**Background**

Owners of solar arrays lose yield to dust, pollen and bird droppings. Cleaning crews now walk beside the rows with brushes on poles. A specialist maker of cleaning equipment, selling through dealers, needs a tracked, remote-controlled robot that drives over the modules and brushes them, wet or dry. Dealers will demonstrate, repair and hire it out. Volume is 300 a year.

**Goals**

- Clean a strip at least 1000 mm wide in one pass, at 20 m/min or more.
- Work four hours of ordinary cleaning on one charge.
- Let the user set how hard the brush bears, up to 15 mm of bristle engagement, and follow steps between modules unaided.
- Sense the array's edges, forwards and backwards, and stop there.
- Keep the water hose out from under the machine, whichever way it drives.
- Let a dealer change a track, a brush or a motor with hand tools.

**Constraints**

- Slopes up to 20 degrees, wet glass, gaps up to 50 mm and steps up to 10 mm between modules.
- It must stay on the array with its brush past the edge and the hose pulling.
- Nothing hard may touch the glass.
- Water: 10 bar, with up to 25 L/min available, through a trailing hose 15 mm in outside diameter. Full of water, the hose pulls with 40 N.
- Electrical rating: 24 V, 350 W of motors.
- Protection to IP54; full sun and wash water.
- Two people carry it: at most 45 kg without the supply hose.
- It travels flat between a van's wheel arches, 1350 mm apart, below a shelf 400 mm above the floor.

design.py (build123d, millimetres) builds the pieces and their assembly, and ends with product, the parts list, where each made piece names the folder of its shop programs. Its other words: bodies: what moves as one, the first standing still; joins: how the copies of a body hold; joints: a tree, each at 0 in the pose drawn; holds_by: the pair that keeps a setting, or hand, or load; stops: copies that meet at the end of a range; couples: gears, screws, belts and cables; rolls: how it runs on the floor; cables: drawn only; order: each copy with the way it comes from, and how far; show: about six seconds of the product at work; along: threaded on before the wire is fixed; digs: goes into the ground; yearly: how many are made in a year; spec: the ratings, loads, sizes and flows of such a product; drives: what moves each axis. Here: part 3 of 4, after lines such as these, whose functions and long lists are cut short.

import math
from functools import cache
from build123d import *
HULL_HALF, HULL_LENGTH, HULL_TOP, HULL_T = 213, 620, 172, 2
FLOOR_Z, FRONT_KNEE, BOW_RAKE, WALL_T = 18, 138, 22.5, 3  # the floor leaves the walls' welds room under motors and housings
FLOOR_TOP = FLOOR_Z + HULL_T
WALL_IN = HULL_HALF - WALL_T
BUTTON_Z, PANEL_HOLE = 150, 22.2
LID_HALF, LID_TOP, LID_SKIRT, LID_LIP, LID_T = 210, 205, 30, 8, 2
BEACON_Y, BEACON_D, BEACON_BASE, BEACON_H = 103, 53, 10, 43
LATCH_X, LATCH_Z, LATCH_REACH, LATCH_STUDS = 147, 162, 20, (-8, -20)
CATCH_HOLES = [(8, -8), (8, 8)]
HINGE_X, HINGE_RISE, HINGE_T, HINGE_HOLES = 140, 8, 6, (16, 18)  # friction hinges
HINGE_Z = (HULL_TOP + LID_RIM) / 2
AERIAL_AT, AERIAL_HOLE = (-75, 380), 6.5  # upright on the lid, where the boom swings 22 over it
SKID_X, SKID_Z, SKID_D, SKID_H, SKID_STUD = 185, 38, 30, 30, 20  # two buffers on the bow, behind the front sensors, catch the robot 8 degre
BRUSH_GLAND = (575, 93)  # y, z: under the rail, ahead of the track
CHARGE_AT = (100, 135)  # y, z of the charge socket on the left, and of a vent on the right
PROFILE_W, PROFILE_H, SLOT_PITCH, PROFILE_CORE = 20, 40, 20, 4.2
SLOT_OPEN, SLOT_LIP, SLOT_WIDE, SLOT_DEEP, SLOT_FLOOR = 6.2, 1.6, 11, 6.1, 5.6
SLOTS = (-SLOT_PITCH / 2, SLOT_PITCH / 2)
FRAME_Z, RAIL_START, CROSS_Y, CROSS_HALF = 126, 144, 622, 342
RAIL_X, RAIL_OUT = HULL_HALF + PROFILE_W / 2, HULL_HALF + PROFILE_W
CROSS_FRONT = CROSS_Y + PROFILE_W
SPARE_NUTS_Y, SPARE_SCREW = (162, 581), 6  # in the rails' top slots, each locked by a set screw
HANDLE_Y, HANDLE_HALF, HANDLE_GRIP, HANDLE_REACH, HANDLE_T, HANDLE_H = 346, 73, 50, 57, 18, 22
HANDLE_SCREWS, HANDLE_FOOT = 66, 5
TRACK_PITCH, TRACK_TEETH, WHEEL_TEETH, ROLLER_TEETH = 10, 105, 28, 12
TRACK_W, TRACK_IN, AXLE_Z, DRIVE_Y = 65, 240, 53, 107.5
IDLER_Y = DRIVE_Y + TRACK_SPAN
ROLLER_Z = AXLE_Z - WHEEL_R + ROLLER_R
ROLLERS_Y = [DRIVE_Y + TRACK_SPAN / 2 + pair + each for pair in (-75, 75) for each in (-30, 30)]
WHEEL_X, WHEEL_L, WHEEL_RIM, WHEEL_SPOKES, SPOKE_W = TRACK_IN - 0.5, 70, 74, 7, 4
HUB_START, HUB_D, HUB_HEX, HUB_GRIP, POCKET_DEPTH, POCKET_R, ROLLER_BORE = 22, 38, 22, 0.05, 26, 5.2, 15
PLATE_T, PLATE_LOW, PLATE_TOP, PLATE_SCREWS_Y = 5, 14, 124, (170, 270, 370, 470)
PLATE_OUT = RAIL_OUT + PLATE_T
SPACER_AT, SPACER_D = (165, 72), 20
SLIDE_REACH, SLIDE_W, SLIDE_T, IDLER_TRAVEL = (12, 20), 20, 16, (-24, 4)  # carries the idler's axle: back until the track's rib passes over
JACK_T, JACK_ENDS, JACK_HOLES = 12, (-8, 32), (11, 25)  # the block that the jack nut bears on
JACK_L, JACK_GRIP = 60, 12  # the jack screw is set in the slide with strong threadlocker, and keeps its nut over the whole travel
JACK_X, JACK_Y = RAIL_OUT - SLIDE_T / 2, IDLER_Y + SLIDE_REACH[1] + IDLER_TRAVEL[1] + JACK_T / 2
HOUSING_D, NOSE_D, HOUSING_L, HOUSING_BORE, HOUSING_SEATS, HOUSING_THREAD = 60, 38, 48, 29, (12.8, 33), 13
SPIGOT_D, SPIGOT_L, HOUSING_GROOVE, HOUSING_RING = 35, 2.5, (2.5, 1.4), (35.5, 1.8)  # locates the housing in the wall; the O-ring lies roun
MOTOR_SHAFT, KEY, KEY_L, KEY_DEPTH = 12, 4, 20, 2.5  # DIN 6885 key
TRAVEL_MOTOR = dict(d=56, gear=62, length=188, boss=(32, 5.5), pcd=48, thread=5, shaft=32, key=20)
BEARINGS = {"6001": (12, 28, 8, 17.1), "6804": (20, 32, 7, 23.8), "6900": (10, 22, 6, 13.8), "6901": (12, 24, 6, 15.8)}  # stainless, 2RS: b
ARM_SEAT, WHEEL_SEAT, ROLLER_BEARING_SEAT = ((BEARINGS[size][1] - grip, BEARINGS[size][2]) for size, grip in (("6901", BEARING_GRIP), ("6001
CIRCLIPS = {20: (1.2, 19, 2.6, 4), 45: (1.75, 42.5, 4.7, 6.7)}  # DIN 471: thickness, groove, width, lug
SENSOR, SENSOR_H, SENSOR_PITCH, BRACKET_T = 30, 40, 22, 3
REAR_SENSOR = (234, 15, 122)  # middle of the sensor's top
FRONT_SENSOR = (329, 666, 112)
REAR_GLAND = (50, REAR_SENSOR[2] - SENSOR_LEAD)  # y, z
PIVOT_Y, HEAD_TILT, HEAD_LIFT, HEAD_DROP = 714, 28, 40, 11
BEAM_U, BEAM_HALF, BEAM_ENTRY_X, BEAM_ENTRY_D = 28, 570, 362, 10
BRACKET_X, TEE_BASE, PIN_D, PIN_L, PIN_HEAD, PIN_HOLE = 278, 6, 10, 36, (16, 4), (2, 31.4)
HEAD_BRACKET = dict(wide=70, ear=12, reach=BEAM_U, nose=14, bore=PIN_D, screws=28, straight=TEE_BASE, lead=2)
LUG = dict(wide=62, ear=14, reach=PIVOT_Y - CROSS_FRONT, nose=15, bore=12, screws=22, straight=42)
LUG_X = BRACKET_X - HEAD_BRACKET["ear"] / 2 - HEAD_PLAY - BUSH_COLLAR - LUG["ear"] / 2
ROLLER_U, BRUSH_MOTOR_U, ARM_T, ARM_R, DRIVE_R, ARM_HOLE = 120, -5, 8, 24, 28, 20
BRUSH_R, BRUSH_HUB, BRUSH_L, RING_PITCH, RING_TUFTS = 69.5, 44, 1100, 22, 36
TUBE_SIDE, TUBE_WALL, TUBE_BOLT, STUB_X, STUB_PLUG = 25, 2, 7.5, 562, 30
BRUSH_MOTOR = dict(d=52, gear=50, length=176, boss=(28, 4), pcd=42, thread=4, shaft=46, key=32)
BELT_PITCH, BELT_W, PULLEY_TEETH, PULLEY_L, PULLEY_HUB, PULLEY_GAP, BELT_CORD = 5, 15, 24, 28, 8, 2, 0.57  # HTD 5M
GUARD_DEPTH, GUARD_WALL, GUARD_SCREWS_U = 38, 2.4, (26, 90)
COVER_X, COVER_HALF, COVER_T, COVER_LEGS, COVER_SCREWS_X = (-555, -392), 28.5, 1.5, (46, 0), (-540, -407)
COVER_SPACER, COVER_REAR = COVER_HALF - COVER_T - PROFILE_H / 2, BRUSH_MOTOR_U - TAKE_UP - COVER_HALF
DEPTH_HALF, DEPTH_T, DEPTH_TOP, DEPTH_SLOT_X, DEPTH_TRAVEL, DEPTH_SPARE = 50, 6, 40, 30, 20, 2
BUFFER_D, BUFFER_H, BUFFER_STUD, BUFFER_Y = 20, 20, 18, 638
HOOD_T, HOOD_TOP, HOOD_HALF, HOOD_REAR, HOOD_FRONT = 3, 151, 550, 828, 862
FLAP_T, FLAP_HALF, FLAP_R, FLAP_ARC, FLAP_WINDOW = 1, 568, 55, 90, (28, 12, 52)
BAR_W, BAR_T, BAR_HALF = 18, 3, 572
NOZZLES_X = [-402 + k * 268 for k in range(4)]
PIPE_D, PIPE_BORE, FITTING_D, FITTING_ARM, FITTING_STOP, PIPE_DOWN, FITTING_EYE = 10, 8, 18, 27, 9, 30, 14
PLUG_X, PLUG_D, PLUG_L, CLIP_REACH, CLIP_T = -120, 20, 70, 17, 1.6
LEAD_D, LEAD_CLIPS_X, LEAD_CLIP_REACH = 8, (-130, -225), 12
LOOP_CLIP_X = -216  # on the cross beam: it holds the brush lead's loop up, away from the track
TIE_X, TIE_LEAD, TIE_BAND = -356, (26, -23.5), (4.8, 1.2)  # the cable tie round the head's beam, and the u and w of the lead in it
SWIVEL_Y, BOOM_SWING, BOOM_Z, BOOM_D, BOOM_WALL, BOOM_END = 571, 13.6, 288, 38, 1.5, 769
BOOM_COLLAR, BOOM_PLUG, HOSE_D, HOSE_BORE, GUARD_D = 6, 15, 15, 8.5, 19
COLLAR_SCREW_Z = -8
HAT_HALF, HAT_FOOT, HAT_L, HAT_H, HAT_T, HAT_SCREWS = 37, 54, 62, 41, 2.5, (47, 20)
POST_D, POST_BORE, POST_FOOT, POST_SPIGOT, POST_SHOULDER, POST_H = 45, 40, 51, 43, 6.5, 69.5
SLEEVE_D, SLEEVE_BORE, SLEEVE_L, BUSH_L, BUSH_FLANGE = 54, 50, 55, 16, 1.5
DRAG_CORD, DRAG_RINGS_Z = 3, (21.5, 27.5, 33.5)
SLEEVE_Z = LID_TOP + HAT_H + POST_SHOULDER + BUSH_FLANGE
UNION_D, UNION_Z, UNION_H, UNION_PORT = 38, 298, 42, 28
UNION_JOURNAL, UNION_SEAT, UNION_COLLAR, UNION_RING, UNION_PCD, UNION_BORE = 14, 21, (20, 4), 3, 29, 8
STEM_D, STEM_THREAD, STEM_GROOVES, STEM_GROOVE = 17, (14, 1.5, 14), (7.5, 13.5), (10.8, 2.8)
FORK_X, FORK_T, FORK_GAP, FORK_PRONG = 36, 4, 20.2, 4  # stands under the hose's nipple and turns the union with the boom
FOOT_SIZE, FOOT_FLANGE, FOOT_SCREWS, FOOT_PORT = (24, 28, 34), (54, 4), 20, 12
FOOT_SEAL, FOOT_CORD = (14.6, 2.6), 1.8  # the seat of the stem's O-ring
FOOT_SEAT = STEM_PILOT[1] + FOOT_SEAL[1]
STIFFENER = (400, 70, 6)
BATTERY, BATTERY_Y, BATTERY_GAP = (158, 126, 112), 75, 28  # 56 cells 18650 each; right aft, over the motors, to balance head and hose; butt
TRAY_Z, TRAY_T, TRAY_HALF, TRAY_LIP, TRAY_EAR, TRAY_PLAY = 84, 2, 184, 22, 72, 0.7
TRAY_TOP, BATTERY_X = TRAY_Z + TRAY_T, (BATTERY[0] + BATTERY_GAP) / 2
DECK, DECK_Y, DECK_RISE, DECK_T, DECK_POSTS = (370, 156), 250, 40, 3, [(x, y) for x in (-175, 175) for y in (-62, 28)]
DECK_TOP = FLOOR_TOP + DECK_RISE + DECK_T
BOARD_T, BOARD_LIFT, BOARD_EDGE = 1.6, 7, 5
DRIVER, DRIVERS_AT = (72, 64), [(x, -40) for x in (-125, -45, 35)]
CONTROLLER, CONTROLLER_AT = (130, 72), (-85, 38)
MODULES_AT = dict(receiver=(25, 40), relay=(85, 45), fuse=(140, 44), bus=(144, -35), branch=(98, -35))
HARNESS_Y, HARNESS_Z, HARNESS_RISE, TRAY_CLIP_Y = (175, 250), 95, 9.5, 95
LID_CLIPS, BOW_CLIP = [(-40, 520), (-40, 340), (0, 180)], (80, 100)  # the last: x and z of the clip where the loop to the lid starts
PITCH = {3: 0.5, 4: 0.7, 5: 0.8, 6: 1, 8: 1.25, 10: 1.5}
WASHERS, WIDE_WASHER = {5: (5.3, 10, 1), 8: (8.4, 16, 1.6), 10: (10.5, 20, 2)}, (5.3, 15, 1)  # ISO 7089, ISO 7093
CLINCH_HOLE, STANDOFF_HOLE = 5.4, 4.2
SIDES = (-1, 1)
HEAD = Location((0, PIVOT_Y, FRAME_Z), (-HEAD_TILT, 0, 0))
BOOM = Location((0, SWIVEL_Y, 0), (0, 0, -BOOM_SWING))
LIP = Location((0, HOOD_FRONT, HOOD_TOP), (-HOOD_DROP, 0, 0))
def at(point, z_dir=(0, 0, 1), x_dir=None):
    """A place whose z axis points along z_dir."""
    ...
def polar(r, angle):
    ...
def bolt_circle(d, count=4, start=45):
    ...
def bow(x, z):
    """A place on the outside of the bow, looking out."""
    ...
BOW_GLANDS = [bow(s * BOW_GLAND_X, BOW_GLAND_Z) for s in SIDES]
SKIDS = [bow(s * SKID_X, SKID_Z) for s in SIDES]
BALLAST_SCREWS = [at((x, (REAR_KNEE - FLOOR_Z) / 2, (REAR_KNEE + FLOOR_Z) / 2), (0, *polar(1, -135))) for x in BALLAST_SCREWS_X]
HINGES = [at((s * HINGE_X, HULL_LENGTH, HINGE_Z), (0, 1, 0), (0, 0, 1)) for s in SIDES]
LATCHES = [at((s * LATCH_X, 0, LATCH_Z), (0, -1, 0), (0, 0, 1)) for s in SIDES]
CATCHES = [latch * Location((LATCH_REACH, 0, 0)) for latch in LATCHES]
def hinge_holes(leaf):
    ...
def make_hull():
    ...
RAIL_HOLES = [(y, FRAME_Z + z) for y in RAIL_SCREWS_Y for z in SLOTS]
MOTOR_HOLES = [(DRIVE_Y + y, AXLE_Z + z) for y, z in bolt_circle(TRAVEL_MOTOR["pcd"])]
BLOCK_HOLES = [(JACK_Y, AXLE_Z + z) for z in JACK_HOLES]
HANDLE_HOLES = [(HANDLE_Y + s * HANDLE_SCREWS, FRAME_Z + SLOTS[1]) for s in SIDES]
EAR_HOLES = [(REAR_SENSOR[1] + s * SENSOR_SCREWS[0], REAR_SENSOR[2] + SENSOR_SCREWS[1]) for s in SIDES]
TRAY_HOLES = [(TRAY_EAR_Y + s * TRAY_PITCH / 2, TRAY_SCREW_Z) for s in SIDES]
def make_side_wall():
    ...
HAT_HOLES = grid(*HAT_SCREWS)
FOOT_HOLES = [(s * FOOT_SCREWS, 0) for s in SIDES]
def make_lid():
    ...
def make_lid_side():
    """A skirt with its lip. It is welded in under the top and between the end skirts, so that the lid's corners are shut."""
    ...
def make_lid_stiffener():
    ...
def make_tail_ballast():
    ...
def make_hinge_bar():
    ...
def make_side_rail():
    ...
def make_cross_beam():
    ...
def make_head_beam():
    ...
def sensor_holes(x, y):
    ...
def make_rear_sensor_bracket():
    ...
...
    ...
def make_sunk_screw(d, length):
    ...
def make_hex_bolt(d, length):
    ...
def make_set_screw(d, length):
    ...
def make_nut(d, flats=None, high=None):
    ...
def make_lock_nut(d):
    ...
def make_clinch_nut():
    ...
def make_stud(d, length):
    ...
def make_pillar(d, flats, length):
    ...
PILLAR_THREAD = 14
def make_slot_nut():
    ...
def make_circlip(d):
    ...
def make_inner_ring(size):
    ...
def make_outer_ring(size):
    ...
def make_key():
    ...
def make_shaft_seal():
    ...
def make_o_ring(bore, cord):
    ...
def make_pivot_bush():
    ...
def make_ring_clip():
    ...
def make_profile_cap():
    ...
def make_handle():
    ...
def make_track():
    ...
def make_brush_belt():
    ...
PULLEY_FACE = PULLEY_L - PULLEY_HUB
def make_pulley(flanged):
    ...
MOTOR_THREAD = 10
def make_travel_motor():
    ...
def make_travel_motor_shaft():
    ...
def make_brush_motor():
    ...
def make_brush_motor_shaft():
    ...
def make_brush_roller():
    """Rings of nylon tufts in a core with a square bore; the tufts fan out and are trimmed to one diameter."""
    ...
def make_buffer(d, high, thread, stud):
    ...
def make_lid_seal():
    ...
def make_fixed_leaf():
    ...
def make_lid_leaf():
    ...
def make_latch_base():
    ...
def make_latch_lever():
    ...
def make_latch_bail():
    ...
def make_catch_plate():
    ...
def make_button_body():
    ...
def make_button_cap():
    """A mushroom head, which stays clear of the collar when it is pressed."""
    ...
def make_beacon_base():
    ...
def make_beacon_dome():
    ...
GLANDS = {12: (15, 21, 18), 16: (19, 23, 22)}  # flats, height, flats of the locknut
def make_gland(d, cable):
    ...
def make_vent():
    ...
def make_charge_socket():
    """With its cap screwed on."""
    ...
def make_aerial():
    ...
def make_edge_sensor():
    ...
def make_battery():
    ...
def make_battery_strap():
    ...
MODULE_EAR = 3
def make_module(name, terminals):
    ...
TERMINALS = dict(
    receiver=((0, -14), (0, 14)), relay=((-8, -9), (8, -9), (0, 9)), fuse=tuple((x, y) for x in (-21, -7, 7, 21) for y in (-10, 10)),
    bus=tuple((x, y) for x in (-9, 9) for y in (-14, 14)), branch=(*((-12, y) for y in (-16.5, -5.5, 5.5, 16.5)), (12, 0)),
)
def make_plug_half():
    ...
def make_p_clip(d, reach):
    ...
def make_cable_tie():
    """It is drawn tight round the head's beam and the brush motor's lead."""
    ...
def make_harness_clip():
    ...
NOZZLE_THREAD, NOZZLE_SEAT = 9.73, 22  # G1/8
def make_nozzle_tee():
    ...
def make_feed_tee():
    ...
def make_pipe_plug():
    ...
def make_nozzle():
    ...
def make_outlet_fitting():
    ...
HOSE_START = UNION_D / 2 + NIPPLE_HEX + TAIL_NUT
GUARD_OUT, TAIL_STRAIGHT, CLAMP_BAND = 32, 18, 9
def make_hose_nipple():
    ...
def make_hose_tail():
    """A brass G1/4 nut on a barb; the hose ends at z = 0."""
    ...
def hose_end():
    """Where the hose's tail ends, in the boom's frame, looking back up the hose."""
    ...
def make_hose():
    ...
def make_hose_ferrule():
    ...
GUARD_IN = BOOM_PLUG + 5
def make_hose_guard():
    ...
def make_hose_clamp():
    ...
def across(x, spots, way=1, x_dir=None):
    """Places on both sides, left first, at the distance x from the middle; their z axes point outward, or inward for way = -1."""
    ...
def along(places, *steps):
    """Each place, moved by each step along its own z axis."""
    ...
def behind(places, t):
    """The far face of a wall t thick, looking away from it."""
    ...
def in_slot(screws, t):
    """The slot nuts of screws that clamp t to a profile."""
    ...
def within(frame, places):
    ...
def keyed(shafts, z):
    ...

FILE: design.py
DRIVE, IDLER, ROLLERS = [(DRIVE_Y, AXLE_Z)], [(IDLER_Y, AXLE_Z)], [(y, ROLLER_Z) for y in ROLLERS_Y]
ROLLER_CLOCK = (0, *polar(1, (DRIVE_Y - ROLLERS_Y[0]) / TRACK_PITCH % 1 * 360 / ROLLER_TEETH))
IDLER_CLOCK = (0, *polar(1, 180 / WHEEL_TEETH))
SWIVEL = Location((0, SWIVEL_Y, LID_TOP))
BOOM_AXIS = BOOM * at((0, 0, BOOM_Z), (0, 0, 1), (0, -1, 0))
UNION = BOOM * Location((0, 0, UNION_Z))
DECK_PLACE = Location((0, DECK_Y, DECK_TOP))
HOSE_END = BOOM_AXIS * hose_end()[1]
BRUSH_AXIS = [(ROLLER_U, 0)]
BRUSH_MOTOR_PLACE = HEAD * at((ARM_T - BEAM_HALF, BRUSH_MOTOR_U, 0), (-1, 0, 0))
STUBS = within(HEAD, across(STUB_X, BRUSH_AXIS))
PULLEYS = [HEAD * at((-PULLEY_X, u, 0), (-1, 0, 0)) for u in (BRUSH_MOTOR_U, ROLLER_U)]
TEES = within(LIP, [(x, PIPE_DOWN, FITTING_D / 2) for x in NOZZLES_X])
FEED = (LIP * Location((0, PIPE_DOWN, FITTING_D / 2))).position
SENSORS = [Location((s * x, y, z)) for x, y, z in (REAR_SENSOR, FRONT_SENSOR) for s in SIDES]
SMALL_GLANDS = across(WALL_IN, [REAR_GLAND], -1) + BOW_GLANDS
LEFT_GLAND, RIGHT_VENT = across(HULL_HALF, [BRUSH_GLAND])
CHARGE_SOCKET, REAR_VENT = across(HULL_HALF, [CHARGE_AT])
HULL_CLIP = bow(*BOW_CLIP) * Location((0, 0, -HULL_T), (180, 0, 90))
BUTTON = at((0, 0, BUTTON_Z), (0, -1, 0))
BEACON = Location((0, BEACON_Y, LID_TOP))
AERIAL = Location((*AERIAL_AT, LID_TOP))
PLUG_AT = (PLUG_X, CROSS_FRONT + PLUG_D / 2 + CLIP_T, FRAME_Z + SLOTS[1] - CLIP_REACH)
CLIP = at((PLUG_X - 12, CROSS_FRONT, FRAME_Z + SLOTS[1]), (0, 1, 0), (-1, 0, 0))
LOOP_CLIP = at((LOOP_CLIP_X, CROSS_Y + PROFILE_W / 2, FRAME_Z + PROFILE_H / 2), x_dir=(-1, 0, 0))
LEAD_CLIPS = [HEAD * at((x, BEAM_U + PROFILE_W / 2, -PROFILE_H / 2), (0, 0, -1), (-1, 0, 0)) for x in LEAD_CLIPS_X]
HINGE_BARS = [at((0, HULL_LENGTH - t, HINGE_Z + leaf * HINGE_HOLES[0]), (0, -1, 0), (leaf, 0, 0)) for leaf, t in ((-1, HULL_T), (1, LID_T))]
PINS = across(BRACKET_X + HEAD_BRACKET["ear"] / 2, [(PIVOT_Y, FRAME_Z)])

SPARE_NUTS = [at((s * RAIL_X, y, FRAME_Z + PROFILE_H / 2), x_dir=(0, 1, 0)) for s in SIDES for y in SPARE_NUTS_Y]

PLACES = {
    "Hull": [Location()],
    "Side wall": [at((x, 0, 0), (1, 0, 0)) for x in (-HULL_HALF, WALL_IN)],
    "Lid seal": [Location()],
    "Tray nut": across(HULL_HALF, TRAY_HOLES),
    "Deck stud": [Location((x, DECK_Y + y, FLOOR_Z)) for x, y in DECK_POSTS],
    "Nose skid": SKIDS,
    "Skid washer": behind(SKIDS, HULL_T),
    "Skid nut": behind(SKIDS, HULL_T + WASHERS[8][2]),
    "Tail ballast": behind(BALLAST_SCREWS[1:2], HULL_T),
    "Ballast screw": BALLAST_SCREWS,
    "Button body": [BUTTON],
    "Button cap": [BUTTON],
    "Button nut": behind([BUTTON], HULL_T),
    "Sensor gland": SMALL_GLANDS,
    "Sensor gland nut": behind(SMALL_GLANDS[:2], WALL_T) + behind(BOW_GLANDS, HULL_T),
    "Brush gland": [LEFT_GLAND],
    "Vent plug": [RIGHT_VENT, REAR_VENT],
    "Charge socket": [CHARGE_SOCKET],
    "Wall nut": behind([LEFT_GLAND, RIGHT_VENT, CHARGE_SOCKET, REAR_VENT], WALL_T),
    "Latch base": LATCHES,
    "Latch lever": LATCHES,
    "Latch bail": LATCHES,
    "Latch nut": behind([latch * Location((x, 0, 0)) for latch in LATCHES for x in LATCH_STUDS], HULL_T),
    "Fixed leaf": HINGES,
    "Hull hinge screw": along(hinge_holes(-1), HINGE_T),
    "Hinge bar": HINGE_BARS,
    "Harness clip": across(WALL_IN, [(y, HARNESS_Z) for y in HARNESS_Y], -1, (0, 0, 1)) + [HULL_CLIP],
    "Side rail": [at((s * RAIL_X, CROSS_Y, FRAME_Z), (0, -1, 0)) for s in SIDES],
    "Cross beam": [at((0, CROSS_Y + PROFILE_W / 2, FRAME_Z), (1, 0, 0))],
    "Profile cap": [at((s * RAIL_X, RAIL_START, FRAME_Z), (0, -1, 0)) for s in SIDES] + across(CROSS_HALF, [(CROSS_Y + PROFILE_W / 2, FRAME_Z)]),
    "Frame screw": [at((s * RAIL_X, CROSS_FRONT - SLOT_DEEP, FRAME_Z + z), (0, 1, 0)) for s in SIDES for z in SLOTS],
    "Rail screw": across(WALL_IN, RAIL_HOLES, -1),
    "Rail set screw": along(SPARE_NUTS, SPARE_SCREW - SLOT_DEEP),
    "Handle": across(RAIL_OUT, [(HANDLE_Y, FRAME_Z + SLOTS[1])]),
    "Handle screw": across(RAIL_OUT + HANDLE_FOOT, HANDLE_HOLES),
    "Handle washer": across(WALL_IN, HANDLE_HOLES, -1),
    "Handle nut": across(WALL_IN - WASHERS[5][2], HANDLE_HOLES, -1),
    "Edge sensor": SENSORS,
    "Sensor screw": [sensor * Location((x, y, BRACKET_T)) for sensor in SENSORS for x, y in sensor_holes(0, 0)],
    "Rear sensor bracket": [at((s * HULL_HALF, *REAR_SENSOR[1:]), x_dir=(s, 0, 0)) for s in SIDES],
    "Rear bracket screw": across(HULL_HALF + BRACKET_T, EAR_HOLES),
    "Rear bracket nut": across(WALL_IN, EAR_HOLES, -1),
    "Front sensor bracket": [Location((s * FRONT_SENSOR[0], CROSS_FRONT, FRONT_SENSOR[2])) for s in SIDES],
    "Front bracket screw": [Location((s * FRONT_SENSOR[0], CROSS_Y + PROFILE_W / 2, FRAME_Z + PROFILE_H / 2 + BRACKET_T)) for s in SIDES],
    "Travel motor": across(WALL_IN, DRIVE),
    "Travel motor shaft": across(WALL_IN, DRIVE),
    "Travel key": keyed(across(WALL_IN, DRIVE), TRAVEL_MOTOR["key"]),
    "Travel motor screw": across(RAIL_OUT, MOTOR_HOLES),
    "Housing O-ring": across(HULL_HALF + HOUSING_GROOVE[1] / 2, DRIVE),
    "Bearing housing": across(HULL_HALF, DRIVE),
    "Housing screw": across(PLATE_OUT, HOUSING_HOLES),
    "Drive bearing outer": along(across(HULL_HALF, DRIVE), INNER_BEARING, HOUSING_SEATS[1]),
    "Bearing spacer": across(HULL_HALF + HOUSING_SEATS[1] - SPACER_L, DRIVE),
    "Shaft seal": across(HULL_HALF + HOUSING_L - 7.3, DRIVE),
    "Drive shaft": across(SHAFT_X, DRIVE),
    "Drive circlip": across(SHAFT_X + SHAFT_CLIP + 0.1, DRIVE),
    "Track wheel": [place for pair in zip(across(WHEEL_X, DRIVE), across(WHEEL_X, IDLER, 1, IDLER_CLOCK)) for place in pair],
    "Wheel cap": across(SHAFT_X + SHAFT_L, DRIVE),
    "Wheel screw": across(SHAFT_X + SHAFT_L + HUB_SEAT, DRIVE),
    "Track plate": [at((x, 0, 0), (1, 0, 0)) for x in (-PLATE_OUT, RAIL_OUT)],
    "Plate screw": across(PLATE_OUT, PLATE_HOLES),
    "Plate spacer": across(HULL_HALF, [SPACER_AT]),
    "Outer spacer screw": across(PLATE_OUT, [SPACER_AT]),
    "Inner spacer screw": across(WALL_IN, [SPACER_AT], -1),
    "Jack block": [at((s * HULL_HALF, JACK_Y, AXLE_Z), (s, 0, 0), (0, s, 0)) for s in SIDES],
    "Block stud": across(PLATE_OUT, BLOCK_HOLES, -1),
    "Block nut": across(WALL_IN, BLOCK_HOLES, -1),
    "Jack screw": [at((s * JACK_X, IDLER_Y + SLIDE_REACH[1] - JACK_GRIP, AXLE_Z), (0, 1, 0)) for s in SIDES],
    "Jack nut": [at((s * JACK_X, JACK_Y + JACK_T / 2, AXLE_Z), (0, 1, 0)) for s in SIDES],
    "Idler axle": across(PLATE_OUT, IDLER),
    "Idler slide": across(RAIL_OUT, IDLER, -1),
    "Idler bearing outer": along(across(WHEEL_X, IDLER), HUB_START, WHEEL_L - HUB_SEAT),
    "Roller axle": across(PLATE_OUT, ROLLERS),
    "Roller nut": across(RAIL_OUT, ROLLERS, -1),
    "Track roller": across(WHEEL_X, ROLLERS, 1, ROLLER_CLOCK),
    "Roller bearing outer": along(across(WHEEL_X, ROLLERS), 0, WHEEL_L - ROLLER_BEARING_SEAT[1]),
    "Axle washer": across(PLATE_OUT + AXLE_END, ROLLERS + IDLER),
    "Axle screw": across(PLATE_OUT + AXLE_END + WIDE_WASHER[2], ROLLERS + IDLER),
    "Track": [at((x, DRIVE_Y, AXLE_Z), (1, 0, 0)) for x in (-TRACK_IN - TRACK_W, TRACK_IN)],
    "Battery tray": [Location((0, BATTERY_Y, TRAY_Z))],
    "Tray screw": across(WALL_IN - TRAY_T, TRAY_HOLES, -1),
    "Tray clip": [Location((0, TRAY_CLIP_Y, TRAY_TOP))],
    "Battery": [Location((s * BATTERY_X, BATTERY_Y, TRAY_TOP)) for s in SIDES],
    "Battery strap": [Location((s * BATTERY_X, BATTERY_Y, TRAY_Z)) for s in SIDES],
    "Deck pillar": [Location((x, DECK_Y + y, FLOOR_TOP)) for x, y in DECK_POSTS],
    "Deck": [DECK_PLACE],
    "Deck screw": within(DECK_PLACE, DECK_POSTS),
    "Board standoff": within(DECK_PLACE, [(x, y, -DECK_T) for x, y in BOARD_POSTS]),
    "Driver board": within(DECK_PLACE, [(x, y, BOARD_LIFT) for x, y in DRIVERS_AT]),
    "Controller board": within(DECK_PLACE, [(*CONTROLLER_AT, BOARD_LIFT)]),
    "Board screw": within(DECK_PLACE, [(x, y, BOARD_LIFT + BOARD_T) for x, y in BOARD_POSTS]),
    "Receiver": within(DECK_PLACE, [MODULES_AT["receiver"]]),
    "Main relay": within(DECK_PLACE, [MODULES_AT["relay"]]),
    "Fuse holder": within(DECK_PLACE, [MODULES_AT["fuse"]]),
    "Bus block": within(DECK_PLACE, [MODULES_AT["bus"]]),
    "Branch fuse holder": within(DECK_PLACE, [MODULES_AT["branch"]]),
    "Module screw": within(DECK_PLACE, [(x, y, MODULE_EAR) for x, y in MODULE_SCREWS]),
    "Brush socket": [at(PLUG_AT, (-1, 0, 0))],
    "Brush plug": [at(PLUG_AT, (1, 0, 0))],
    "Plug clip": [CLIP],
    "Loop clip": [LOOP_CLIP],
    "Clip screw": along([CLIP, LOOP_CLIP], CLIP_T),
    "Lug": [at((s * LUG_X, PIVOT_Y, FRAME_Z), (1, 0, 0), (0, 0, -1)) for s in SIDES],
    "Lug bolt": [at((s * LUG_X + k * LUG["screws"], CROSS_FRONT + TEE_BASE + 1, FRAME_Z + z), (0, 1, 0)) for s in SIDES for k in SIDES for z in SLOTS],
    "Pivot bush": across(LUG_X + LUG["ear"] / 2, [(PIVOT_Y, FRAME_Z)]),
    "Lid": [Location()],
    "Lid side": [Location((0, HULL_LENGTH / 2, 0), (0, 0, 90 - 90 * s)) for s in SIDES],
    "Lid leaf": HINGES,
    "Lid hinge screw": along(hinge_holes(1), HINGE_T),
    "Lid clip": [at((x, y, LID_TOP - LID_T), (0, 0, -1)) for x, y in LID_CLIPS],
    "Catch plate": CATCHES,
    "Catch screw": [catch * Location((x, y, 1)) for catch in CATCHES for x, y in CATCH_HOLES],
    "Beacon base": [BEACON],
    "Beacon dome": [BEACON],
    "Beacon nut": behind([BEACON], LID_T),
    "Aerial": [AERIAL],
    "Aerial nut": behind([AERIAL], LID_T),
    "Lid stiffener": along([SWIVEL], -LID_T - STIFFENER[2]),
    "Swivel bracket": [SWIVEL],
    "Swivel screw": within(SWIVEL, [(x, y, HAT_T) for x, y in HAT_HOLES]),
    "Swivel post": along([SWIVEL], HAT_H),
    "Post circlip": [SWIVEL * Location((0, 0, HAT_H + POST_CLIP), (0, 0, 180))],
    "Union foot": [SWIVEL],
    "Foot screw": within(SWIVEL, [(x, y, FOOT_FLANGE[1]) for x, y in FOOT_HOLES]),
    "Outlet fitting": [SWIVEL * at((0, FOOT_SIZE[1] / 2, FOOT_PORT), (0, 1, 0))],
    "Union stem": along([SWIVEL], FOOT_SIZE[2]),
    "Union O-ring": along([SWIVEL], *[FOOT_SIZE[2] + STEM_COLLAR + z + STEM_GROOVE[1] / 2 for z in STEM_GROOVES]),
    "Foot O-ring": along([SWIVEL], FOOT_SIZE[2] - FOOT_SEAT + FOOT_SEAL[1] / 2),
    "Union head": [UNION],
    "Union ring": [UNION],
    "Ring screw": behind(within(UNION, bolt_circle(UNION_PCD, 3, 90)), UNION_RING),
    "Boom sleeve": [BOOM * Location((0, 0, SLEEVE_Z))],
    "Swivel bush": [BOOM * at((0, 0, SLEEVE_Z), (0, 0, -1)), BOOM * at((0, 0, SLEEVE_Z + SLEEVE_L))],
    "Drag ring": along([BOOM], *[SLEEVE_Z + z for z in DRAG_RINGS_Z]),
    "Boom tube": [BOOM_AXIS],
    "Union fork": [BOOM_AXIS * at((FORK_X, 0, 0), (1, 0, 0))],
    "Collar screw": [BOOM_AXIS * at((BOOM_END + COLLAR_SCREW_Z, 0, -BOOM_D / 2), (0, 0, -1))],
    "Boom collar": [BOOM_AXIS * at((BOOM_END, 0, 0), (1, 0, 0))],
    "Hose nipple": [BOOM_AXIS * at((UNION_D / 2, 0, HOSE_Z), (1, 0, 0), (0, 0, 1))],
    "Hose tail": [BOOM_AXIS * at((HOSE_START, 0, HOSE_Z), (1, 0, 0)), HOSE_END],
    "Hose": [BOOM_AXIS],
    "Hose ferrule": [BOOM_AXIS * at((HOSE_START, 0, HOSE_Z), (1, 0, 0))],
    "Hose guard": [BOOM_AXIS * at((BOOM_END + BOOM_COLLAR, 0, 0), (1, 0, 0))],
    "Hose clamp": along([HOSE_END], 4) + [BOOM_AXIS * at((BOOM_END - GUARD_IN - CLAMP_BAND, 0, 0), (1, 0, 0), (0, 0, 1))],  # the second bears on the guard, and hands the hose's pull to the boom
    "Head beam": [HEAD * at((0, BEAM_U + PROFILE_W / 2, 0), (1, 0, 0))],
    "Head bracket": [HEAD * at((s * BRACKET_X, 0, 0), (1, 0, 0), (0, 0, 1)) for s in SIDES],
    "Bracket screw": [HEAD * at((s * BRACKET_X + k * HEAD_BRACKET["screws"], BEAM_U - TEE_BASE - 1, w), (0, -1, 0)) for s in SIDES for k in SIDES for w in SLOTS],
    "Head pin": PINS,
    "Pin washer": along(PINS, PIN_HOLE[0] / 2 - PIN_HOLE[1] + 0.1),
    "Ring clip": [at(pin.position, (0, 0, -1)) for pin in along(PINS, -PIN_HOLE[1])],
    "Drive plate": [HEAD * at((-BEAM_HALF, 0, 0), (-1, 0, 0))],
    "End plate": [HEAD * at((BEAM_HALF, 0, 0), (1, 0, 0))],
    "End screw": within(HEAD, across(BEAM_HALF + ARM_T, BEAM_HOLES)),
    "Brush bearing outer": within(HEAD, across(BEAM_HALF, BRUSH_AXIS)),
    "Brush motor": [BRUSH_MOTOR_PLACE],
    "Brush motor shaft": [BRUSH_MOTOR_PLACE],
    "Motor plate": [BRUSH_MOTOR_PLACE],
    "Motor bearing outer": along([BRUSH_MOTOR_PLACE], MOTOR_SEAT[1] - BEARINGS["6901"][2]),
    "Brush motor screw": within(BRUSH_MOTOR_PLACE, [(x, y, ARM_T) for x, y in BRUSH_MOTOR_HOLES]),
    "Motor plate washer": within(BRUSH_MOTOR_PLACE, [(x, y, 2 * ARM_T) for x, y in CARRIER_HOLES]),
    "Brush key": keyed([BRUSH_MOTOR_PLACE], BRUSH_MOTOR["key"]) + keyed(STUBS[:1], STUB_KEY),
    "Pulley": PULLEYS[:1],
    "Plain pulley": PULLEYS[1:],
    "Pulley screw": [pulley * at((0, MOTOR_SHAFT / 2 + 6, PULLEY_L - PULLEY_HUB / 2), (0, 1, 0)) for pulley in PULLEYS],
    "Brush belt": along(PULLEYS[:1], PULLEY_FACE / 2),
    "Belt cover": [HEAD * at((-BEAM_HALF - ARM_T, 0, 0), (-1, 0, 0))],
    "Belt cover screw": [HEAD * at((-BEAM_HALF - ARM_T - GUARD_WALL, u, 0), (-1, 0, 0)) for u in GUARD_SCREWS_U],
    "Motor cover": [HEAD],
    "Cover spacer": within(HEAD, [(x, BEAM_U + PROFILE_W / 2, PROFILE_H / 2) for x in COVER_SCREWS_X]),
    "Cover screw": within(HEAD, [(x, BEAM_U + PROFILE_W / 2, COVER_HALF) for x in COVER_SCREWS_X]),
    "Brush tube": [HEAD * at((0, ROLLER_U, 0), (1, 0, 0))],
    "Brush roller": [HEAD * at((-BRUSH_L / 2, ROLLER_U, 0), (1, 0, 0))],
    "Drive stub": STUBS[:1],
    "Idle stub": STUBS[1:],
    "Stub screw": [HEAD * at((s * (STUB_X - TUBE_BOLT), ROLLER_U, k * TUBE_SIDE / 2), (0, 0, k)) for s in SIDES for k in SIDES],
    "Depth plate": [Location()],
    "Depth screw": [HEAD * at((s * DEPTH_SLOT_X, BEAM_U - DEPTH_T - 1, w), (0, -1, 0)) for s in SIDES for w in SLOTS],
    "Depth buffer": [Location((0, BUFFER_Y, FOOT_Z))],
    "Buffer nut": behind([Location((0, BUFFER_Y, FOOT_Z))], DEPTH_T),
    "Lead clip": LEAD_CLIPS,
    "Lead clip screw": along(LEAD_CLIPS, CLIP_T),
    "Cable tie": [HEAD * at((TIE_X, 0, 0), (1, 0, 0))],
    "Hood": [Location()],
    "Hood screw": HOOD_SCREWS,
    "Splash flap": [Location((0, HOOD_FRONT, HOOD_TOP))],
    "Clamp bar": [Location((0, HOOD_REAR + BAR_W / 2, HOOD_TOP + FLAP_T))],
    "Bar stud": [at((x, y, HOOD_TOP + FLAP_T + BAR_T), (0, 0, -1)) for x, y in BAR_HOLES],
    "Bar nut": [at((x, y, HOOD_TOP - HOOD_T), (0, 0, -1)) for x, y in BAR_HOLES],
    "Feed tee": [at(FEED, (0, -1, 0))],
    "Nozzle tee": TEES,
    "Tee screw": along(FITTING_HOLES, 5),
    "Tee nut": behind(FITTING_HOLES, HOOD_T),
    "Fan nozzle": [tee * at((0, NOZZLE_SEAT, 0), (0, 1, 0)) for tee in TEES],
    "Inner pipe": across(FITTING_STOP, [(FEED.Y, FEED.Z)]),
    "Outer pipe": across(NOZZLES_X[2] + FITTING_STOP, [(FEED.Y, FEED.Z)]),
    "Pipe plug": across(NOZZLES_X[3] + FITTING_ARM, [(FEED.Y, FEED.Z)]),
}
PLACES |= {f"{name} bearing inner": PLACES[f"{name} bearing outer"] for name in ("Drive", "Idler", "Roller", "Brush", "Motor")}
PLACES |= {
    "Lug washer": along(PLACES["Lug bolt"], -1),
    "Bracket washer": along(PLACES["Bracket screw"], -1),
    "Module nut": behind(PLACES["Module screw"], MODULE_EAR + DECK_T),
    "Depth washer": along(PLACES["Depth screw"], -1),
    "Catch nut": behind(PLACES["Catch screw"], 1 + LID_T),
    "Motor plate screw": along(PLACES["Motor plate washer"], WASHERS[5][2]),
    "Rail nut": sorted(in_slot(PLACES["Rail screw"], WALL_T) + in_slot(PLACES["Plate screw"], PLATE_T) + in_slot(SPARE_NUTS, 0), key=lambda nut: nut.position.X),
    "Cross beam nut": in_slot(PLACES["Lug bolt"], TEE_BASE + 1) + in_slot(PLACES["Front bracket screw"], BRACKET_T) + in_slot([CLIP, LOOP_CLIP], 0),
    "Head beam nut": in_slot(PLACES["Bracket screw"], TEE_BASE + 1) + in_slot(HOOD_SCREWS, HOOD_T) + in_slot(PLACES["Depth screw"], DEPTH_T + 1) + in_slot(PLACES["Cover spacer"] + LEAD_CLIPS, 0),
}

if __name__ == "__main__":
    assembly = Compound(children=[
        *[place * make_hull() for place in PLACES["Hull"]],  # Hull
        *[place * make_side_wall() for place in PLACES["Side wall"]],  # Side wall
        *[place * make_lid_seal() for place in PLACES["Lid seal"]],  # Lid seal
        *[place * make_clinch_nut() for place in PLACES["Tray nut"]],  # Tray nut
        *[place * make_stud(4, 10) for place in PLACES["Deck stud"]],  # Deck stud
        *[place * make_buffer(SKID_D, SKID_H, 8, SKID_STUD) for place in PLACES["Nose skid"]],  # Nose skid
        *[place * make_ring(*WASHERS[8]) for place in PLACES["Skid washer"]],  # Skid washer
        *[place * make_lock_nut(8) for place in PLACES["Skid nut"]],  # Skid nut
        *[place * make_tail_ballast() for place in PLACES["Tail ballast"]],  # Tail ballast
        *[place * make_button_screw(6, 12) for place in PLACES["Ballast screw"]],  # Ballast screw
        *[place * make_button_body() for place in PLACES["Button body"]],  # Button body
        *[place * make_button_cap() for place in PLACES["Button cap"]],  # Button cap
        *[place * make_nut(22, 25, 3) for place in PLACES["Button nut"]],  # Button nut
        *[place * make_gland(12, 4) for place in PLACES["Sensor gland"]],  # Sensor gland
        *[place * make_nut(12, GLANDS[12][2], 5) for place in PLACES["Sensor gland nut"]],  # Sensor gland nut
        *[place * make_gland(16, 8) for place in PLACES["Brush gland"]],  # Brush gland
        *[place * make_vent() for place in PLACES["Vent plug"]],  # Vent plug
        *[place * make_charge_socket() for place in PLACES["Charge socket"]],  # Charge socket
        *[place * make_nut(16, GLANDS[16][2], 5) for place in PLACES["Wall nut"]],  # Wall nut
        *[place * make_latch_base() for place in PLACES["Latch base"]],  # Latch base
        *[place * make_latch_lever() for place in PLACES["Latch lever"]],  # Latch lever
        *[place * make_latch_bail() for place in PLACES["Latch bail"]],  # Latch bail
        *[place * make_lock_nut(4) for place in PLACES["Latch nut"]],  # Latch nut
        *[place * make_fixed_leaf() for place in PLACES["Fixed leaf"]],  # Fixed leaf
        *[place * make_sunk_screw(5, 14) for place in PLACES["Hull hinge screw"]],  # Hull hinge screw
        *[place * make_hinge_bar() for place in PLACES["Hinge bar"]],  # Hinge bar
        *[place * make_harness_clip() for place in PLACES["Harness clip"]],  # Harness clip
        *[place * make_side_rail() for place in PLACES["Side rail"]],  # Side rail
        *[place * make_cross_beam() for place in PLACES["Cross beam"]],  # Cross beam
        *[place * make_profile_cap() for place in PLACES["Profile cap"]],  # Profile cap
        *[place * make_cap_screw(5, 25) for place in PLACES["Frame screw"]],  # Frame screw
        *[place * make_cap_screw(5, 8) for place in PLACES["Rail screw"]],  # Rail screw
        *[place * make_slot_nut() for place in PLACES["Rail nut"]],  # Rail nut
        *[place * make_set_screw(5, SPARE_SCREW) for place in PLACES["Rail set screw"]],  # Rail set screw
        *[place * make_slot_nut() for place in PLACES["Cross beam nut"]],  # Cross beam nut
        *[place * make_handle() for place in PLACES["Handle"]],  # Handle
        *[place * make_cap_screw(5, 40) for place in PLACES["Handle screw"]],  # Handle screw
        *[place * make_ring(*WASHERS[5]) for place in PLACES["Handle washer"]],  # Handle washer
        *[place * make_lock_nut(5) for place in PLACES["Handle nut"]],  # Handle nut
        *[place * make_edge_sensor() for place in PLACES["Edge sensor"]],  # Edge sensor
        *[place * make_cap_screw(3, 10) for place in PLACES["Sensor screw"]],  # Sensor screw
        *[place * make_rear_sensor_bracket() for place in PLACES["Rear sensor bracket"]],  # Rear sensor bracket
        *[place * make_button_screw(4, 12) for place in PLACES["Rear bracket screw"]],  # Rear bracket screw
        *[place * make_lock_nut(4) for place in PLACES["Rear bracket nut"]],  # Rear bracket nut
        *[place * make_front_sensor_bracket() for place in PLACES["Front sensor bracket"]],  # Front sensor bracket
        *[place * make_cap_screw(5, 8) for place in PLACES["Front bracket screw"]],  # Front bracket screw
        *[place * make_travel_motor() for place in PLACES["Travel motor"]],  # Travel motor
        *[place * make_travel_motor_shaft() for place in PLACES["Travel motor shaft"]],  # Travel motor shaft
        *[place * make_key() for place in PLACES["Travel key"]],  # Travel key
        *[place * make_cap_screw(5, 30) for place in PLACES["Travel motor screw"]],  # Travel motor screw
        *[place * make_o_ring(*HOUSING_RING) for place in PLACES["Housing O-ring"]],  # Housing O-ring
        *[place * make_bearing_housing() for place in PLACES["Bearing housing"]],  # Bearing housing
        *[place * make_button_screw(5, 16) for place in PLACES["Housing screw"]],  # Housing screw
        *[place * make_bearing_spacer() for place in PLACES["Bearing spacer"]],  # Bearing spacer
        *[place * make_outer_ring("6804") for place in PLACES["Drive bearing outer"]],  # Drive bearing outer
        *[place * make_inner_ring("6804") for place in PLACES["Drive bearing inner"]],  # Drive bearing inner
        *[place * make_shaft_seal() for place in PLACES["Shaft seal"]],  # Shaft seal
        *[place * make_drive_shaft() for place in PLACES["Drive shaft"]],  # Drive shaft
        *[place * make_circlip(20) for place in PLACES["Drive circlip"]],  # Drive circlip
        *[place * make_track_wheel() for place in PLACES["Track wheel"]],  # Track wheel

        *[place * make_wheel_cap() for place in PLACES["Wheel cap"]],  # Wheel cap
        *[place * make_button_screw(6, 20) for place in PLACES["Wheel screw"]],  # Wheel screw
        *[place * make_track_plate() for place in PLACES["Track plate"]],  # Track plate
        *[place * make_button_screw(5, 10) for place in PLACES["Plate screw"]],  # Plate screw
        *[place * make_plate_spacer() for place in PLACES["Plate spacer"]],  # Plate spacer
        *[place * make_button_screw(6, 12) for place in PLACES["Outer spacer screw"]],  # Outer spacer screw
        *[place * make_cap_screw(6, 12) for place in PLACES["Inner spacer screw"]],  # Inner spacer screw
        *[place * make_jack_block() for place in PLACES["Jack block"]],  # Jack block
        *[place * make_stud(5, 35) for place in PLACES["Block stud"]],  # Block stud
        *[place * make_lock_nut(5) for place in PLACES["Block nut"]],  # Block nut
        *[place * make_stud(5, JACK_L) for place in PLACES["Jack screw"]],  # Jack screw
        *[place * make_lock_nut(5) for place in PLACES["Jack nut"]],  # Jack nut
        *[place * make_idler_axle() for place in PLACES["Idler axle"]],  # Idler axle
        *[place * make_idler_slide() for place in PLACES["Idler slide"]],  # Idler slide
        *[place * make_outer_ring("6001") for place in PLACES["Idler bearing outer"]],  # Idler bearing outer
        *[place * make_inner_ring("6001") for place in PLACES["Idler bearing inner"]],  # Idler bearing inner
        *[place * make_roller_axle() for place in PLACES["Roller axle"]],  # Roller axle
        *[place * make_lock_nut(8) for place in PLACES["Roller nut"]],  # Roller nut
        *[place * make_track_roller() for place in PLACES["Track roller"]],  # Track roller
        *[place * make_outer_ring("6900") for place in PLACES["Roller bearing outer"]],  # Roller bearing outer
        *[place * make_inner_ring("6900") for place in PLACES["Roller bearing inner"]],  # Roller bearing inner
        *[place * make_ring(*WIDE_WASHER) for place in PLACES["Axle washer"]],  # Axle washer
        *[place * make_button_screw(5, 16) for place in PLACES["Axle screw"]],  # Axle screw
        *[place * make_track() for place in PLACES["Track"]],  # Track
        *[place * make_battery_tray() for place in PLACES["Battery tray"]],  # Battery tray
        *[place * make_button_screw(4, 12) for place in PLACES["Tray screw"]],  # Tray screw
        *[place * make_harness_clip() for place in PLACES["Tray clip"]],  # Tray clip
        *[place * make_battery() for place in PLACES["Battery"]],  # Battery
        *[place * make_battery_strap() for place in PLACES["Battery strap"]],  # Battery strap
        *[place * make_pillar(4, 7, DECK_RISE) for place in PLACES["Deck pillar"]],  # Deck pillar
        *[place * make_deck() for place in PLACES["Deck"]],  # Deck
        *[place * make_cap_screw(4, 10) for place in PLACES["Deck screw"]],  # Deck screw
        *[place * make_ring(3, STANDOFF_HOLE, DECK_T + BOARD_LIFT) for place in PLACES["Board standoff"]],  # Board standoff
        *[place * make_driver_board() for place in PLACES["Driver board"]],  # Driver board
        *[place * make_controller_board() for place in PLACES["Controller board"]],  # Controller board
        *[place * make_cap_screw(3, 6) for place in PLACES["Board screw"]],  # Board screw
        *[place * make_module("receiver", TERMINALS["receiver"]) for place in PLACES["Receiver"]],  # Receiver
        *[place * make_module("relay", TERMINALS["relay"]) for place in PLACES["Main relay"]],  # Main relay
        *[place * make_module("fuse", TERMINALS["fuse"]) for place in PLACES["Fuse holder"]],  # Fuse holder
        *[place * make_module("bus", TERMINALS["bus"]) for place in PLACES["Bus block"]],  # Bus block
        *[place * make_module("branch", TERMINALS["branch"]) for place in PLACES["Branch fuse holder"]],  # Branch fuse holder
        *[place * make_button_screw(4, 8) for place in PLACES["Module screw"]],  # Module screw
        *[place * make_clinch_nut() for place in PLACES["Module nut"]],  # Module nut
        *[place * make_plug_half() for place in PLACES["Brush socket"]],  # Brush socket
        *[place * make_plug_half() for place in PLACES["Brush plug"]],  # Brush plug
        *[place * make_p_clip(PLUG_D, CLIP_REACH) for place in PLACES["Plug clip"]],  # Plug clip
        *[place * make_p_clip(LEAD_D, LEAD_CLIP_REACH) for place in PLACES["Loop clip"]],  # Loop clip
        *[place * make_button_screw(5, 6) for place in PLACES["Clip screw"]],  # Clip screw
        *[place * make_lug() for place in PLACES["Lug"]],  # Lug
        *[place * make_hex_bolt(5, 12) for place in PLACES["Lug bolt"]],  # Lug bolt
        *[place * make_ring(*WASHERS[5]) for place in PLACES["Lug washer"]],  # Lug washer
        *[place * make_pivot_bush() for place in PLACES["Pivot bush"]],  # Pivot bush
        *[place * make_lid() for place in PLACES["Lid"]],  # Lid
        *[place * make_lid_side() for place in PLACES["Lid side"]],  # Lid side
        *[place * make_lid_leaf() for place in PLACES["Lid leaf"]],  # Lid leaf
        *[place * make_sunk_screw(5, 14) for place in PLACES["Lid hinge screw"]],  # Lid hinge screw
        *[place * make_harness_clip() for place in PLACES["Lid clip"]],  # Lid clip
        *[place * make_catch_plate() for place in PLACES["Catch plate"]],  # Catch plate
        *[place * make_button_screw(3, 8) for place in PLACES["Catch screw"]],  # Catch screw
        *[place * make_lock_nut(3) for place in PLACES["Catch nut"]],  # Catch nut
        *[place * make_beacon_base() for place in PLACES["Beacon base"]],  # Beacon base
        *[place * make_beacon_dome() for place in PLACES["Beacon dome"]],  # Beacon dome
        *[place * make_nut(22, 25, 3) for place in PLACES["Beacon nut"]],  # Beacon nut
        *[place * make_aerial() for place in PLACES["Aerial"]],  # Aerial
        *[place * make_nut(6.35, 8, 2) for place in PLACES["Aerial nut"]],  # Aerial nut
        *[place * make_lid_stiffener() for place in PLACES["Lid stiffener"]],  # Lid stiffener
        *[place * make_swivel_bracket() for place in PLACES["Swivel bracket"]],  # Swivel bracket
        *[place * make_cap_screw(5, 10) for place in PLACES["Swivel screw"]],  # Swivel screw
        *[place * make_swivel_post() for place in PLACES["Swivel post"]],  # Swivel post
        *[place * make_circlip(45) for place in PLACES["Post circlip"]],  # Post circlip
        *[place * make_union_foot() for place in PLACES["Union foot"]],  # Union foot
        *[place * make_cap_screw(5, 12) for place in PLACES["Foot screw"]],  # Foot screw
        *[place * make_outlet_fitting() for place in PLACES["Outlet fitting"]],  # Outlet fitting
        *[place * make_union_stem() for place in PLACES["Union stem"]],  # Union stem
        *[place * make_o_ring(STEM_GROOVE[0], 2) for place in PLACES["Union O-ring"]],  # Union O-ring
        *[place * make_o_ring((STEM_RELIEF[0] + FOOT_SEAL[0]) / 2 - FOOT_CORD, FOOT_CORD) for place in PLACES["Foot O-ring"]],  # Foot O-ring
        *[place * make_union_head() for place in PLACES["Union head"]],  # Union head
        *[place * make_union_ring() for place in PLACES["Union ring"]],  # Union ring
        *[place * make_cap_screw(3, 8) for place in PLACES["Ring screw"]],  # Ring screw
        *[place * make_boom_sleeve() for place in PLACES["Boom sleeve"]],  # Boom sleeve
        *[place * make_swivel_bush() for place in PLACES["Swivel bush"]],  # Swivel bush
        *[place * make_o_ring((POST_D + SLEEVE_BORE) / 2 - DRAG_CORD, DRAG_CORD) for place in PLACES["Drag ring"]],  # Drag ring
        *[place * make_boom_tube() for place in PLACES["Boom tube"]],  # Boom tube
        *[place * make_union_fork() for place in PLACES["Union fork"]],  # Union fork
        *[place * make_boom_collar() for place in PLACES["Boom collar"]],  # Boom collar
        *[place * make_button_screw(3, 8) for place in PLACES["Collar screw"]],  # Collar screw
        *[place * make_hose_nipple() for place in PLACES["Hose nipple"]],  # Hose nipple
        *[place * make_hose_tail() for place in PLACES["Hose tail"]],  # Hose tail
        *[place * make_hose() for place in PLACES["Hose"]],  # Hose
        *[place * make_hose_ferrule() for place in PLACES["Hose ferrule"]],  # Hose ferrule
        *[place * make_hose_guard() for place in PLACES["Hose guard"]],  # Hose guard
        *[place * make_hose_clamp() for place in PLACES["Hose clamp"]],  # Hose clamp
        *[place * make_head_beam() for place in PLACES["Head beam"]],  # Head beam
        *[place * make_slot_nut() for place in PLACES["Head beam nut"]],  # Head beam nut
        *[place * make_head_bracket() for place in PLACES["Head bracket"]],  # Head bracket
        *[place * make_cap_screw(5, 12) for place in PLACES["Bracket screw"]],  # Bracket screw
        *[place * make_ring(*WASHERS[5]) for place in PLACES["Bracket washer"]],  # Bracket washer
        *[place * make_head_pin() for place in PLACES["Head pin"]],  # Head pin
        *[place * make_ring(*WASHERS[10]) for place in PLACES["Pin washer"]],  # Pin washer
        *[place * make_ring_clip() for place in PLACES["Ring clip"]],  # Ring clip
        *[place * make_drive_plate() for place in PLACES["Drive plate"]],  # Drive plate
        *[place * make_end_plate() for place in PLACES["End plate"]],  # End plate
        *[place * make_sunk_screw(5, 20) for place in PLACES["End screw"]],  # End screw
        *[place * make_outer_ring("6901") for place in PLACES["Brush bearing outer"]],  # Brush bearing outer
        *[place * make_inner_ring("6901") for place in PLACES["Brush bearing inner"]],  # Brush bearing inner
        *[place * make_brush_motor() for place in PLACES["Brush motor"]],  # Brush motor
        *[place * make_brush_motor_shaft() for place in PLACES["Brush motor shaft"]],  # Brush motor shaft
        *[place * make_motor_plate() for place in PLACES["Motor plate"]],  # Motor plate
        *[place * make_outer_ring("6901") for place in PLACES["Motor bearing outer"]],  # Motor bearing outer
        *[place * make_inner_ring("6901") for place in PLACES["Motor bearing inner"]],  # Motor bearing inner
        *[place * make_sunk_screw(4, 16) for place in PLACES["Brush motor screw"]],  # Brush motor screw
        *[place * make_ring(*WASHERS[5]) for place in PLACES["Motor plate washer"]],  # Motor plate washer
        *[place * make_button_screw(5, 16) for place in PLACES["Motor plate screw"]],  # Motor plate screw
        *[place * make_key() for place in PLACES["Brush key"]],  # Brush key
        *[place * make_pulley(True) for place in PLACES["Pulley"]],  # Pulley
        *[place * make_pulley(False) for place in PLACES["Plain pulley"]],  # Plain pulley
        *[place * make_set_screw(5, 6) for place in PLACES["Pulley screw"]],  # Pulley screw
        *[place * make_brush_belt() for place in PLACES["Brush belt"]],  # Brush belt
        *[place * make_belt_cover() for place in PLACES["Belt cover"]],  # Belt cover
        *[place * make_cap_screw(4, 10) for place in PLACES["Belt cover screw"]],  # Belt cover screw
        *[place * make_motor_cover() for place in PLACES["Motor cover"]],  # Motor cover
        *[place * make_ring(5.3, 10, COVER_SPACER) for place in PLACES["Cover spacer"]],  # Cover spacer
        *[place * make_button_screw(5, 14) for place in PLACES["Cover screw"]],  # Cover screw
        *[place * make_brush_tube() for place in PLACES["Brush tube"]],  # Brush tube
        *[place * make_brush_roller() for place in PLACES["Brush roller"]],  # Brush roller
        *[place * make_drive_stub() for place in PLACES["Drive stub"]],  # Drive stub
        *[place * make_idle_stub() for place in PLACES["Idle stub"]],  # Idle stub
        *[place * make_cap_screw(5, 10) for place in PLACES["Stub screw"]],  # Stub screw
        *[place * make_depth_plate() for place in PLACES["Depth plate"]],  # Depth plate
        *[place * make_cap_screw(5, 12) for place in PLACES["Depth screw"]],  # Depth screw
        *[place * make_ring(*WASHERS[5]) for place in PLACES["Depth washer"]],  # Depth washer
        *[place * make_buffer(BUFFER_D, BUFFER_H, 6, BUFFER_STUD) for place in PLACES["Depth buffer"]],  # Depth buffer
        *[place * make_lock_nut(6) for place in PLACES["Buffer nut"]],  # Buffer nut
        *[place * make_p_clip(LEAD_D, LEAD_CLIP_REACH) for place in PLACES["Lead clip"]],  # Lead clip
        *[place * make_button_screw(5, 6) for place in PLACES["Lead clip screw"]],  # Lead clip screw
        *[place * make_cable_tie() for place in PLACES["Cable tie"]],  # Cable tie
        *[place * make_hood() for place in PLACES["Hood"]],  # Hood
        *[place * make_cap_screw(5, 8) for place in PLACES["Hood screw"]],  # Hood screw
        *[place * make_splash_flap() for place in PLACES["Splash flap"]],  # Splash flap
        *[place * make_clamp_bar() for place in PLACES["Clamp bar"]],  # Clamp bar
        *[place * make_stud(4, 15) for place in PLACES["Bar stud"]],  # Bar stud
        *[place * make_lock_nut(4) for place in PLACES["Bar nut"]],  # Bar nut
        *[place * make_feed_tee() for place in PLACES["Feed tee"]],  # Feed tee
        *[place * make_nozzle_tee() for place in PLACES["Nozzle tee"]],  # Nozzle tee
        *[place * make_button_screw(4, 14) for place in PLACES["Tee screw"]],  # Tee screw
        *[place * make_lock_nut(4) for place in PLACES["Tee nut"]],  # Tee nut
        *[place * make_nozzle() for place in PLACES["Fan nozzle"]],  # Fan nozzle
        *[place * make_inner_pipe() for place in PLACES["Inner pipe"]],  # Inner pipe
        *[place * make_outer_pipe() for place in PLACES["Outer pipe"]],  # Outer pipe
        *[place * make_pipe_plug() for place in PLACES["Pipe plug"]],  # Pipe plug
    ])


GREY, WHITE, BLACK, STEEL, NATURAL = "#3e3f44 paint", "#dddbd3 paint", "#232426 paint", "stainless steel", "#e6e4d6 plastic"
ANODISED, CLEAR_ANODISED = "#232426 anodised", "#a9a8a2 anodised"
SHEET, PLATE, TURNED = "aluminium 5052-H32", "aluminium 6061-T6", "stainless steel 303"
TRAVEL_NAME = "planetary gear motor 56 mm, 24 V 100 W, 40:1, 80 rpm, 9 N m, with spring brake and Hall encoder"
BRUSH_NAME = "planetary gear motor 52 mm, 24 V 150 W, 12:1, 250 rpm, 4.8 N m, IP65"
BUTTON_NAME = "sealed emergency stop button 22 mm, short body, red 32 mm mushroom head on yellow collar, latches, turn to release, positive-opening contact 5 A, with red 24 V lamp"
BEACON_NAME = "LED dome beacon 53 mm, 24 V 2 W, IP65"
LATCH_NAME = "spring toggle latch 54 x 36 with studs, stainless, 300 N"
HINGE_NAME = "torque hinge 60 x 50, 8 N m, with 90 degree stop, for M5"
PLUG_NAME = "waterproof in-line connector 20 mm, 2 poles, 15 A, keyed, IP68"


def made(name, material, finish, **more):
    return {"folder": name.lower().replace(" ", "_"), "material": material, "finish": finish, **more}


def standard(name):
    return {"bought": name, "finish": STEEL}


def bought(name, material, finish, grams, *threads, **more):
    return {"bought": name, "material": material, "finish": finish, "grams": grams, **({"threads": list(threads)} if threads else {}), **more}


def thread(d, start, end, pitch=None, male=False, spot=(0, 0)):
    return {"male": male, "d": d, "pitch": pitch or PITCH[d], "from": [*spot, start], "to": [*spot, end]}


def motor_threads(pcd, **motor):
    return [thread(motor["thread"], 0, -MOTOR_THREAD, spot=spot) for spot in bolt_circle(pcd)]


def panel_nut(d, pitch, high, grams):
    return bought(f"thin brass nut {d} x {pitch}", "brass", "nickel", grams, thread(d, 0, high, pitch))


def pillar(d, length, grams):
    return bought(f"hexagon standoff M{d} x {length}, female-female, brass", "brass", "brass", grams, thread(d, 0, PILLAR_THREAD), thread(d, length, length - PILLAR_THREAD))


def circlip(d):
    thick, floor = CIRCLIPS[d][:2]
    return bought(f"shaft circlip DIN 471 {d} x {thick}, groove {floor}, stainless", "stainless spring steel 301", STEEL, round(d * d / 270, 1), flexible=True)


SLOT_NUT = bought("T-slot nut with sprung ball for profile 20, slot 6, M5, steel", "mild steel", "zinc steel", 3, thread(5, 1.3, -3.1))
HARNESS_CLIP = bought("self-adhesive harness clip for bundles to 14 mm", "PA6", "white plastic", 1.4)
LEAD_CLIP = bought("P-clip for 8 mm, stainless", "stainless steel 304", STEEL, 4)
PULLEY_THREAD = {"male": False, "d": 5, "pitch": 0.8, "from": [0, 6, PULLEY_L - PULLEY_HUB / 2], "to": [0, 13.5, PULLEY_L - PULLEY_HUB / 2]}
PARALLEL_KEY = bought("parallel key DIN6885 A 4 x 4 x 20, steel C45", "steel C45", "steel", 2.4)


def copies(*names):
    return [f"{name}-{k + 1}" for name in names for k in range(len(PLACES[name]))]


def share(k, n, *names):
    """The k-th of n equal shares of each piece's copies."""
    return [copy for name in names for size in [len(PLACES[name]) // n] for copy in copies(name)[k * size:(k + 1) * size]]


def place_of(copy):
    name, number = copy.rsplit("-", 1)
    return PLACES[name][int(number) - 1]


def spot(place, point=(0, 0, 0)):
    return [round(v, 3) for v in (place * Location(point)).position]


def way(place, direction=(0, 0, 1)):
    return [round(v, 5) for v in (place * Location(direction)).position - place.position]


def pairs(names, others, kind):
    """Joins each copy to the other piece's copy on its side."""
    return [[name, others[k * len(others) // len(names)], kind] for k, name in enumerate(names)]


def put(names, direction=(0, 0, 1), travel=60):
    return [{"put": names, "from": list(direction), "travel": travel}]


def fit(names, travel=45, direction=(0, 0, 1)):
    """Puts each copy in along its own axis; those that come the same way go in one step."""
    steps = {}
    for name in names:
        steps.setdefault(tuple(way(place_of(name), direction)), []).append(name)
    return [step for heading, together in steps.items() for step in put(together, heading, travel)]


def first(*names):
    return [{"put": list(names)}]


def group(name, steps, direction=None, travel=60, **more):
    """What is built aside, and then put in."""
    move = {"from": list(direction), "travel": travel} if direction else {}
    return [{"group": name, "steps": steps}, {"put": [f"@{name}"], **move, **more}]


def bearing(name, number, side):
    rings = [f"{name} bearing {ring}-{number}" for ring in ("outer", "inner")]
    return put(rings, way(place_of(rings[0]), (0, 0, side)), 25)


BACK = (0, 0, -1)
HEAD_U, HEAD_W, BOOM_WAY = way(HEAD, (0, 1, 0)), way(HEAD), way(BOOM_AXIS, (1, 0, 0))
LEFT_RIGHT = list(enumerate(("left", "right")))
LID_OPEN, LATCH_OPEN, BUTTON_TRAVEL = 90, 120, 3


def side_frame(k, side):
    out, own = (SIDES[k], 0, 0), lambda *names: share(k, 2, *names)
    rail = first(*own("Side rail")) + put(own("Rail nut"), (0, -1, 0), CROSS_Y - RAIL_START) + fit(own("Rail set screw"), 10)
    rail += fit([f"Profile cap-{k + 1}"], 10) + fit(own("Handle")) + fit(own("Handle screw"), 60)
    return group(f"{side} rail", rail, out, 30) + fit(own("Handle washer"), 15) + fit(own("Handle nut"), 15) + fit(own("Rail screw"), 12)
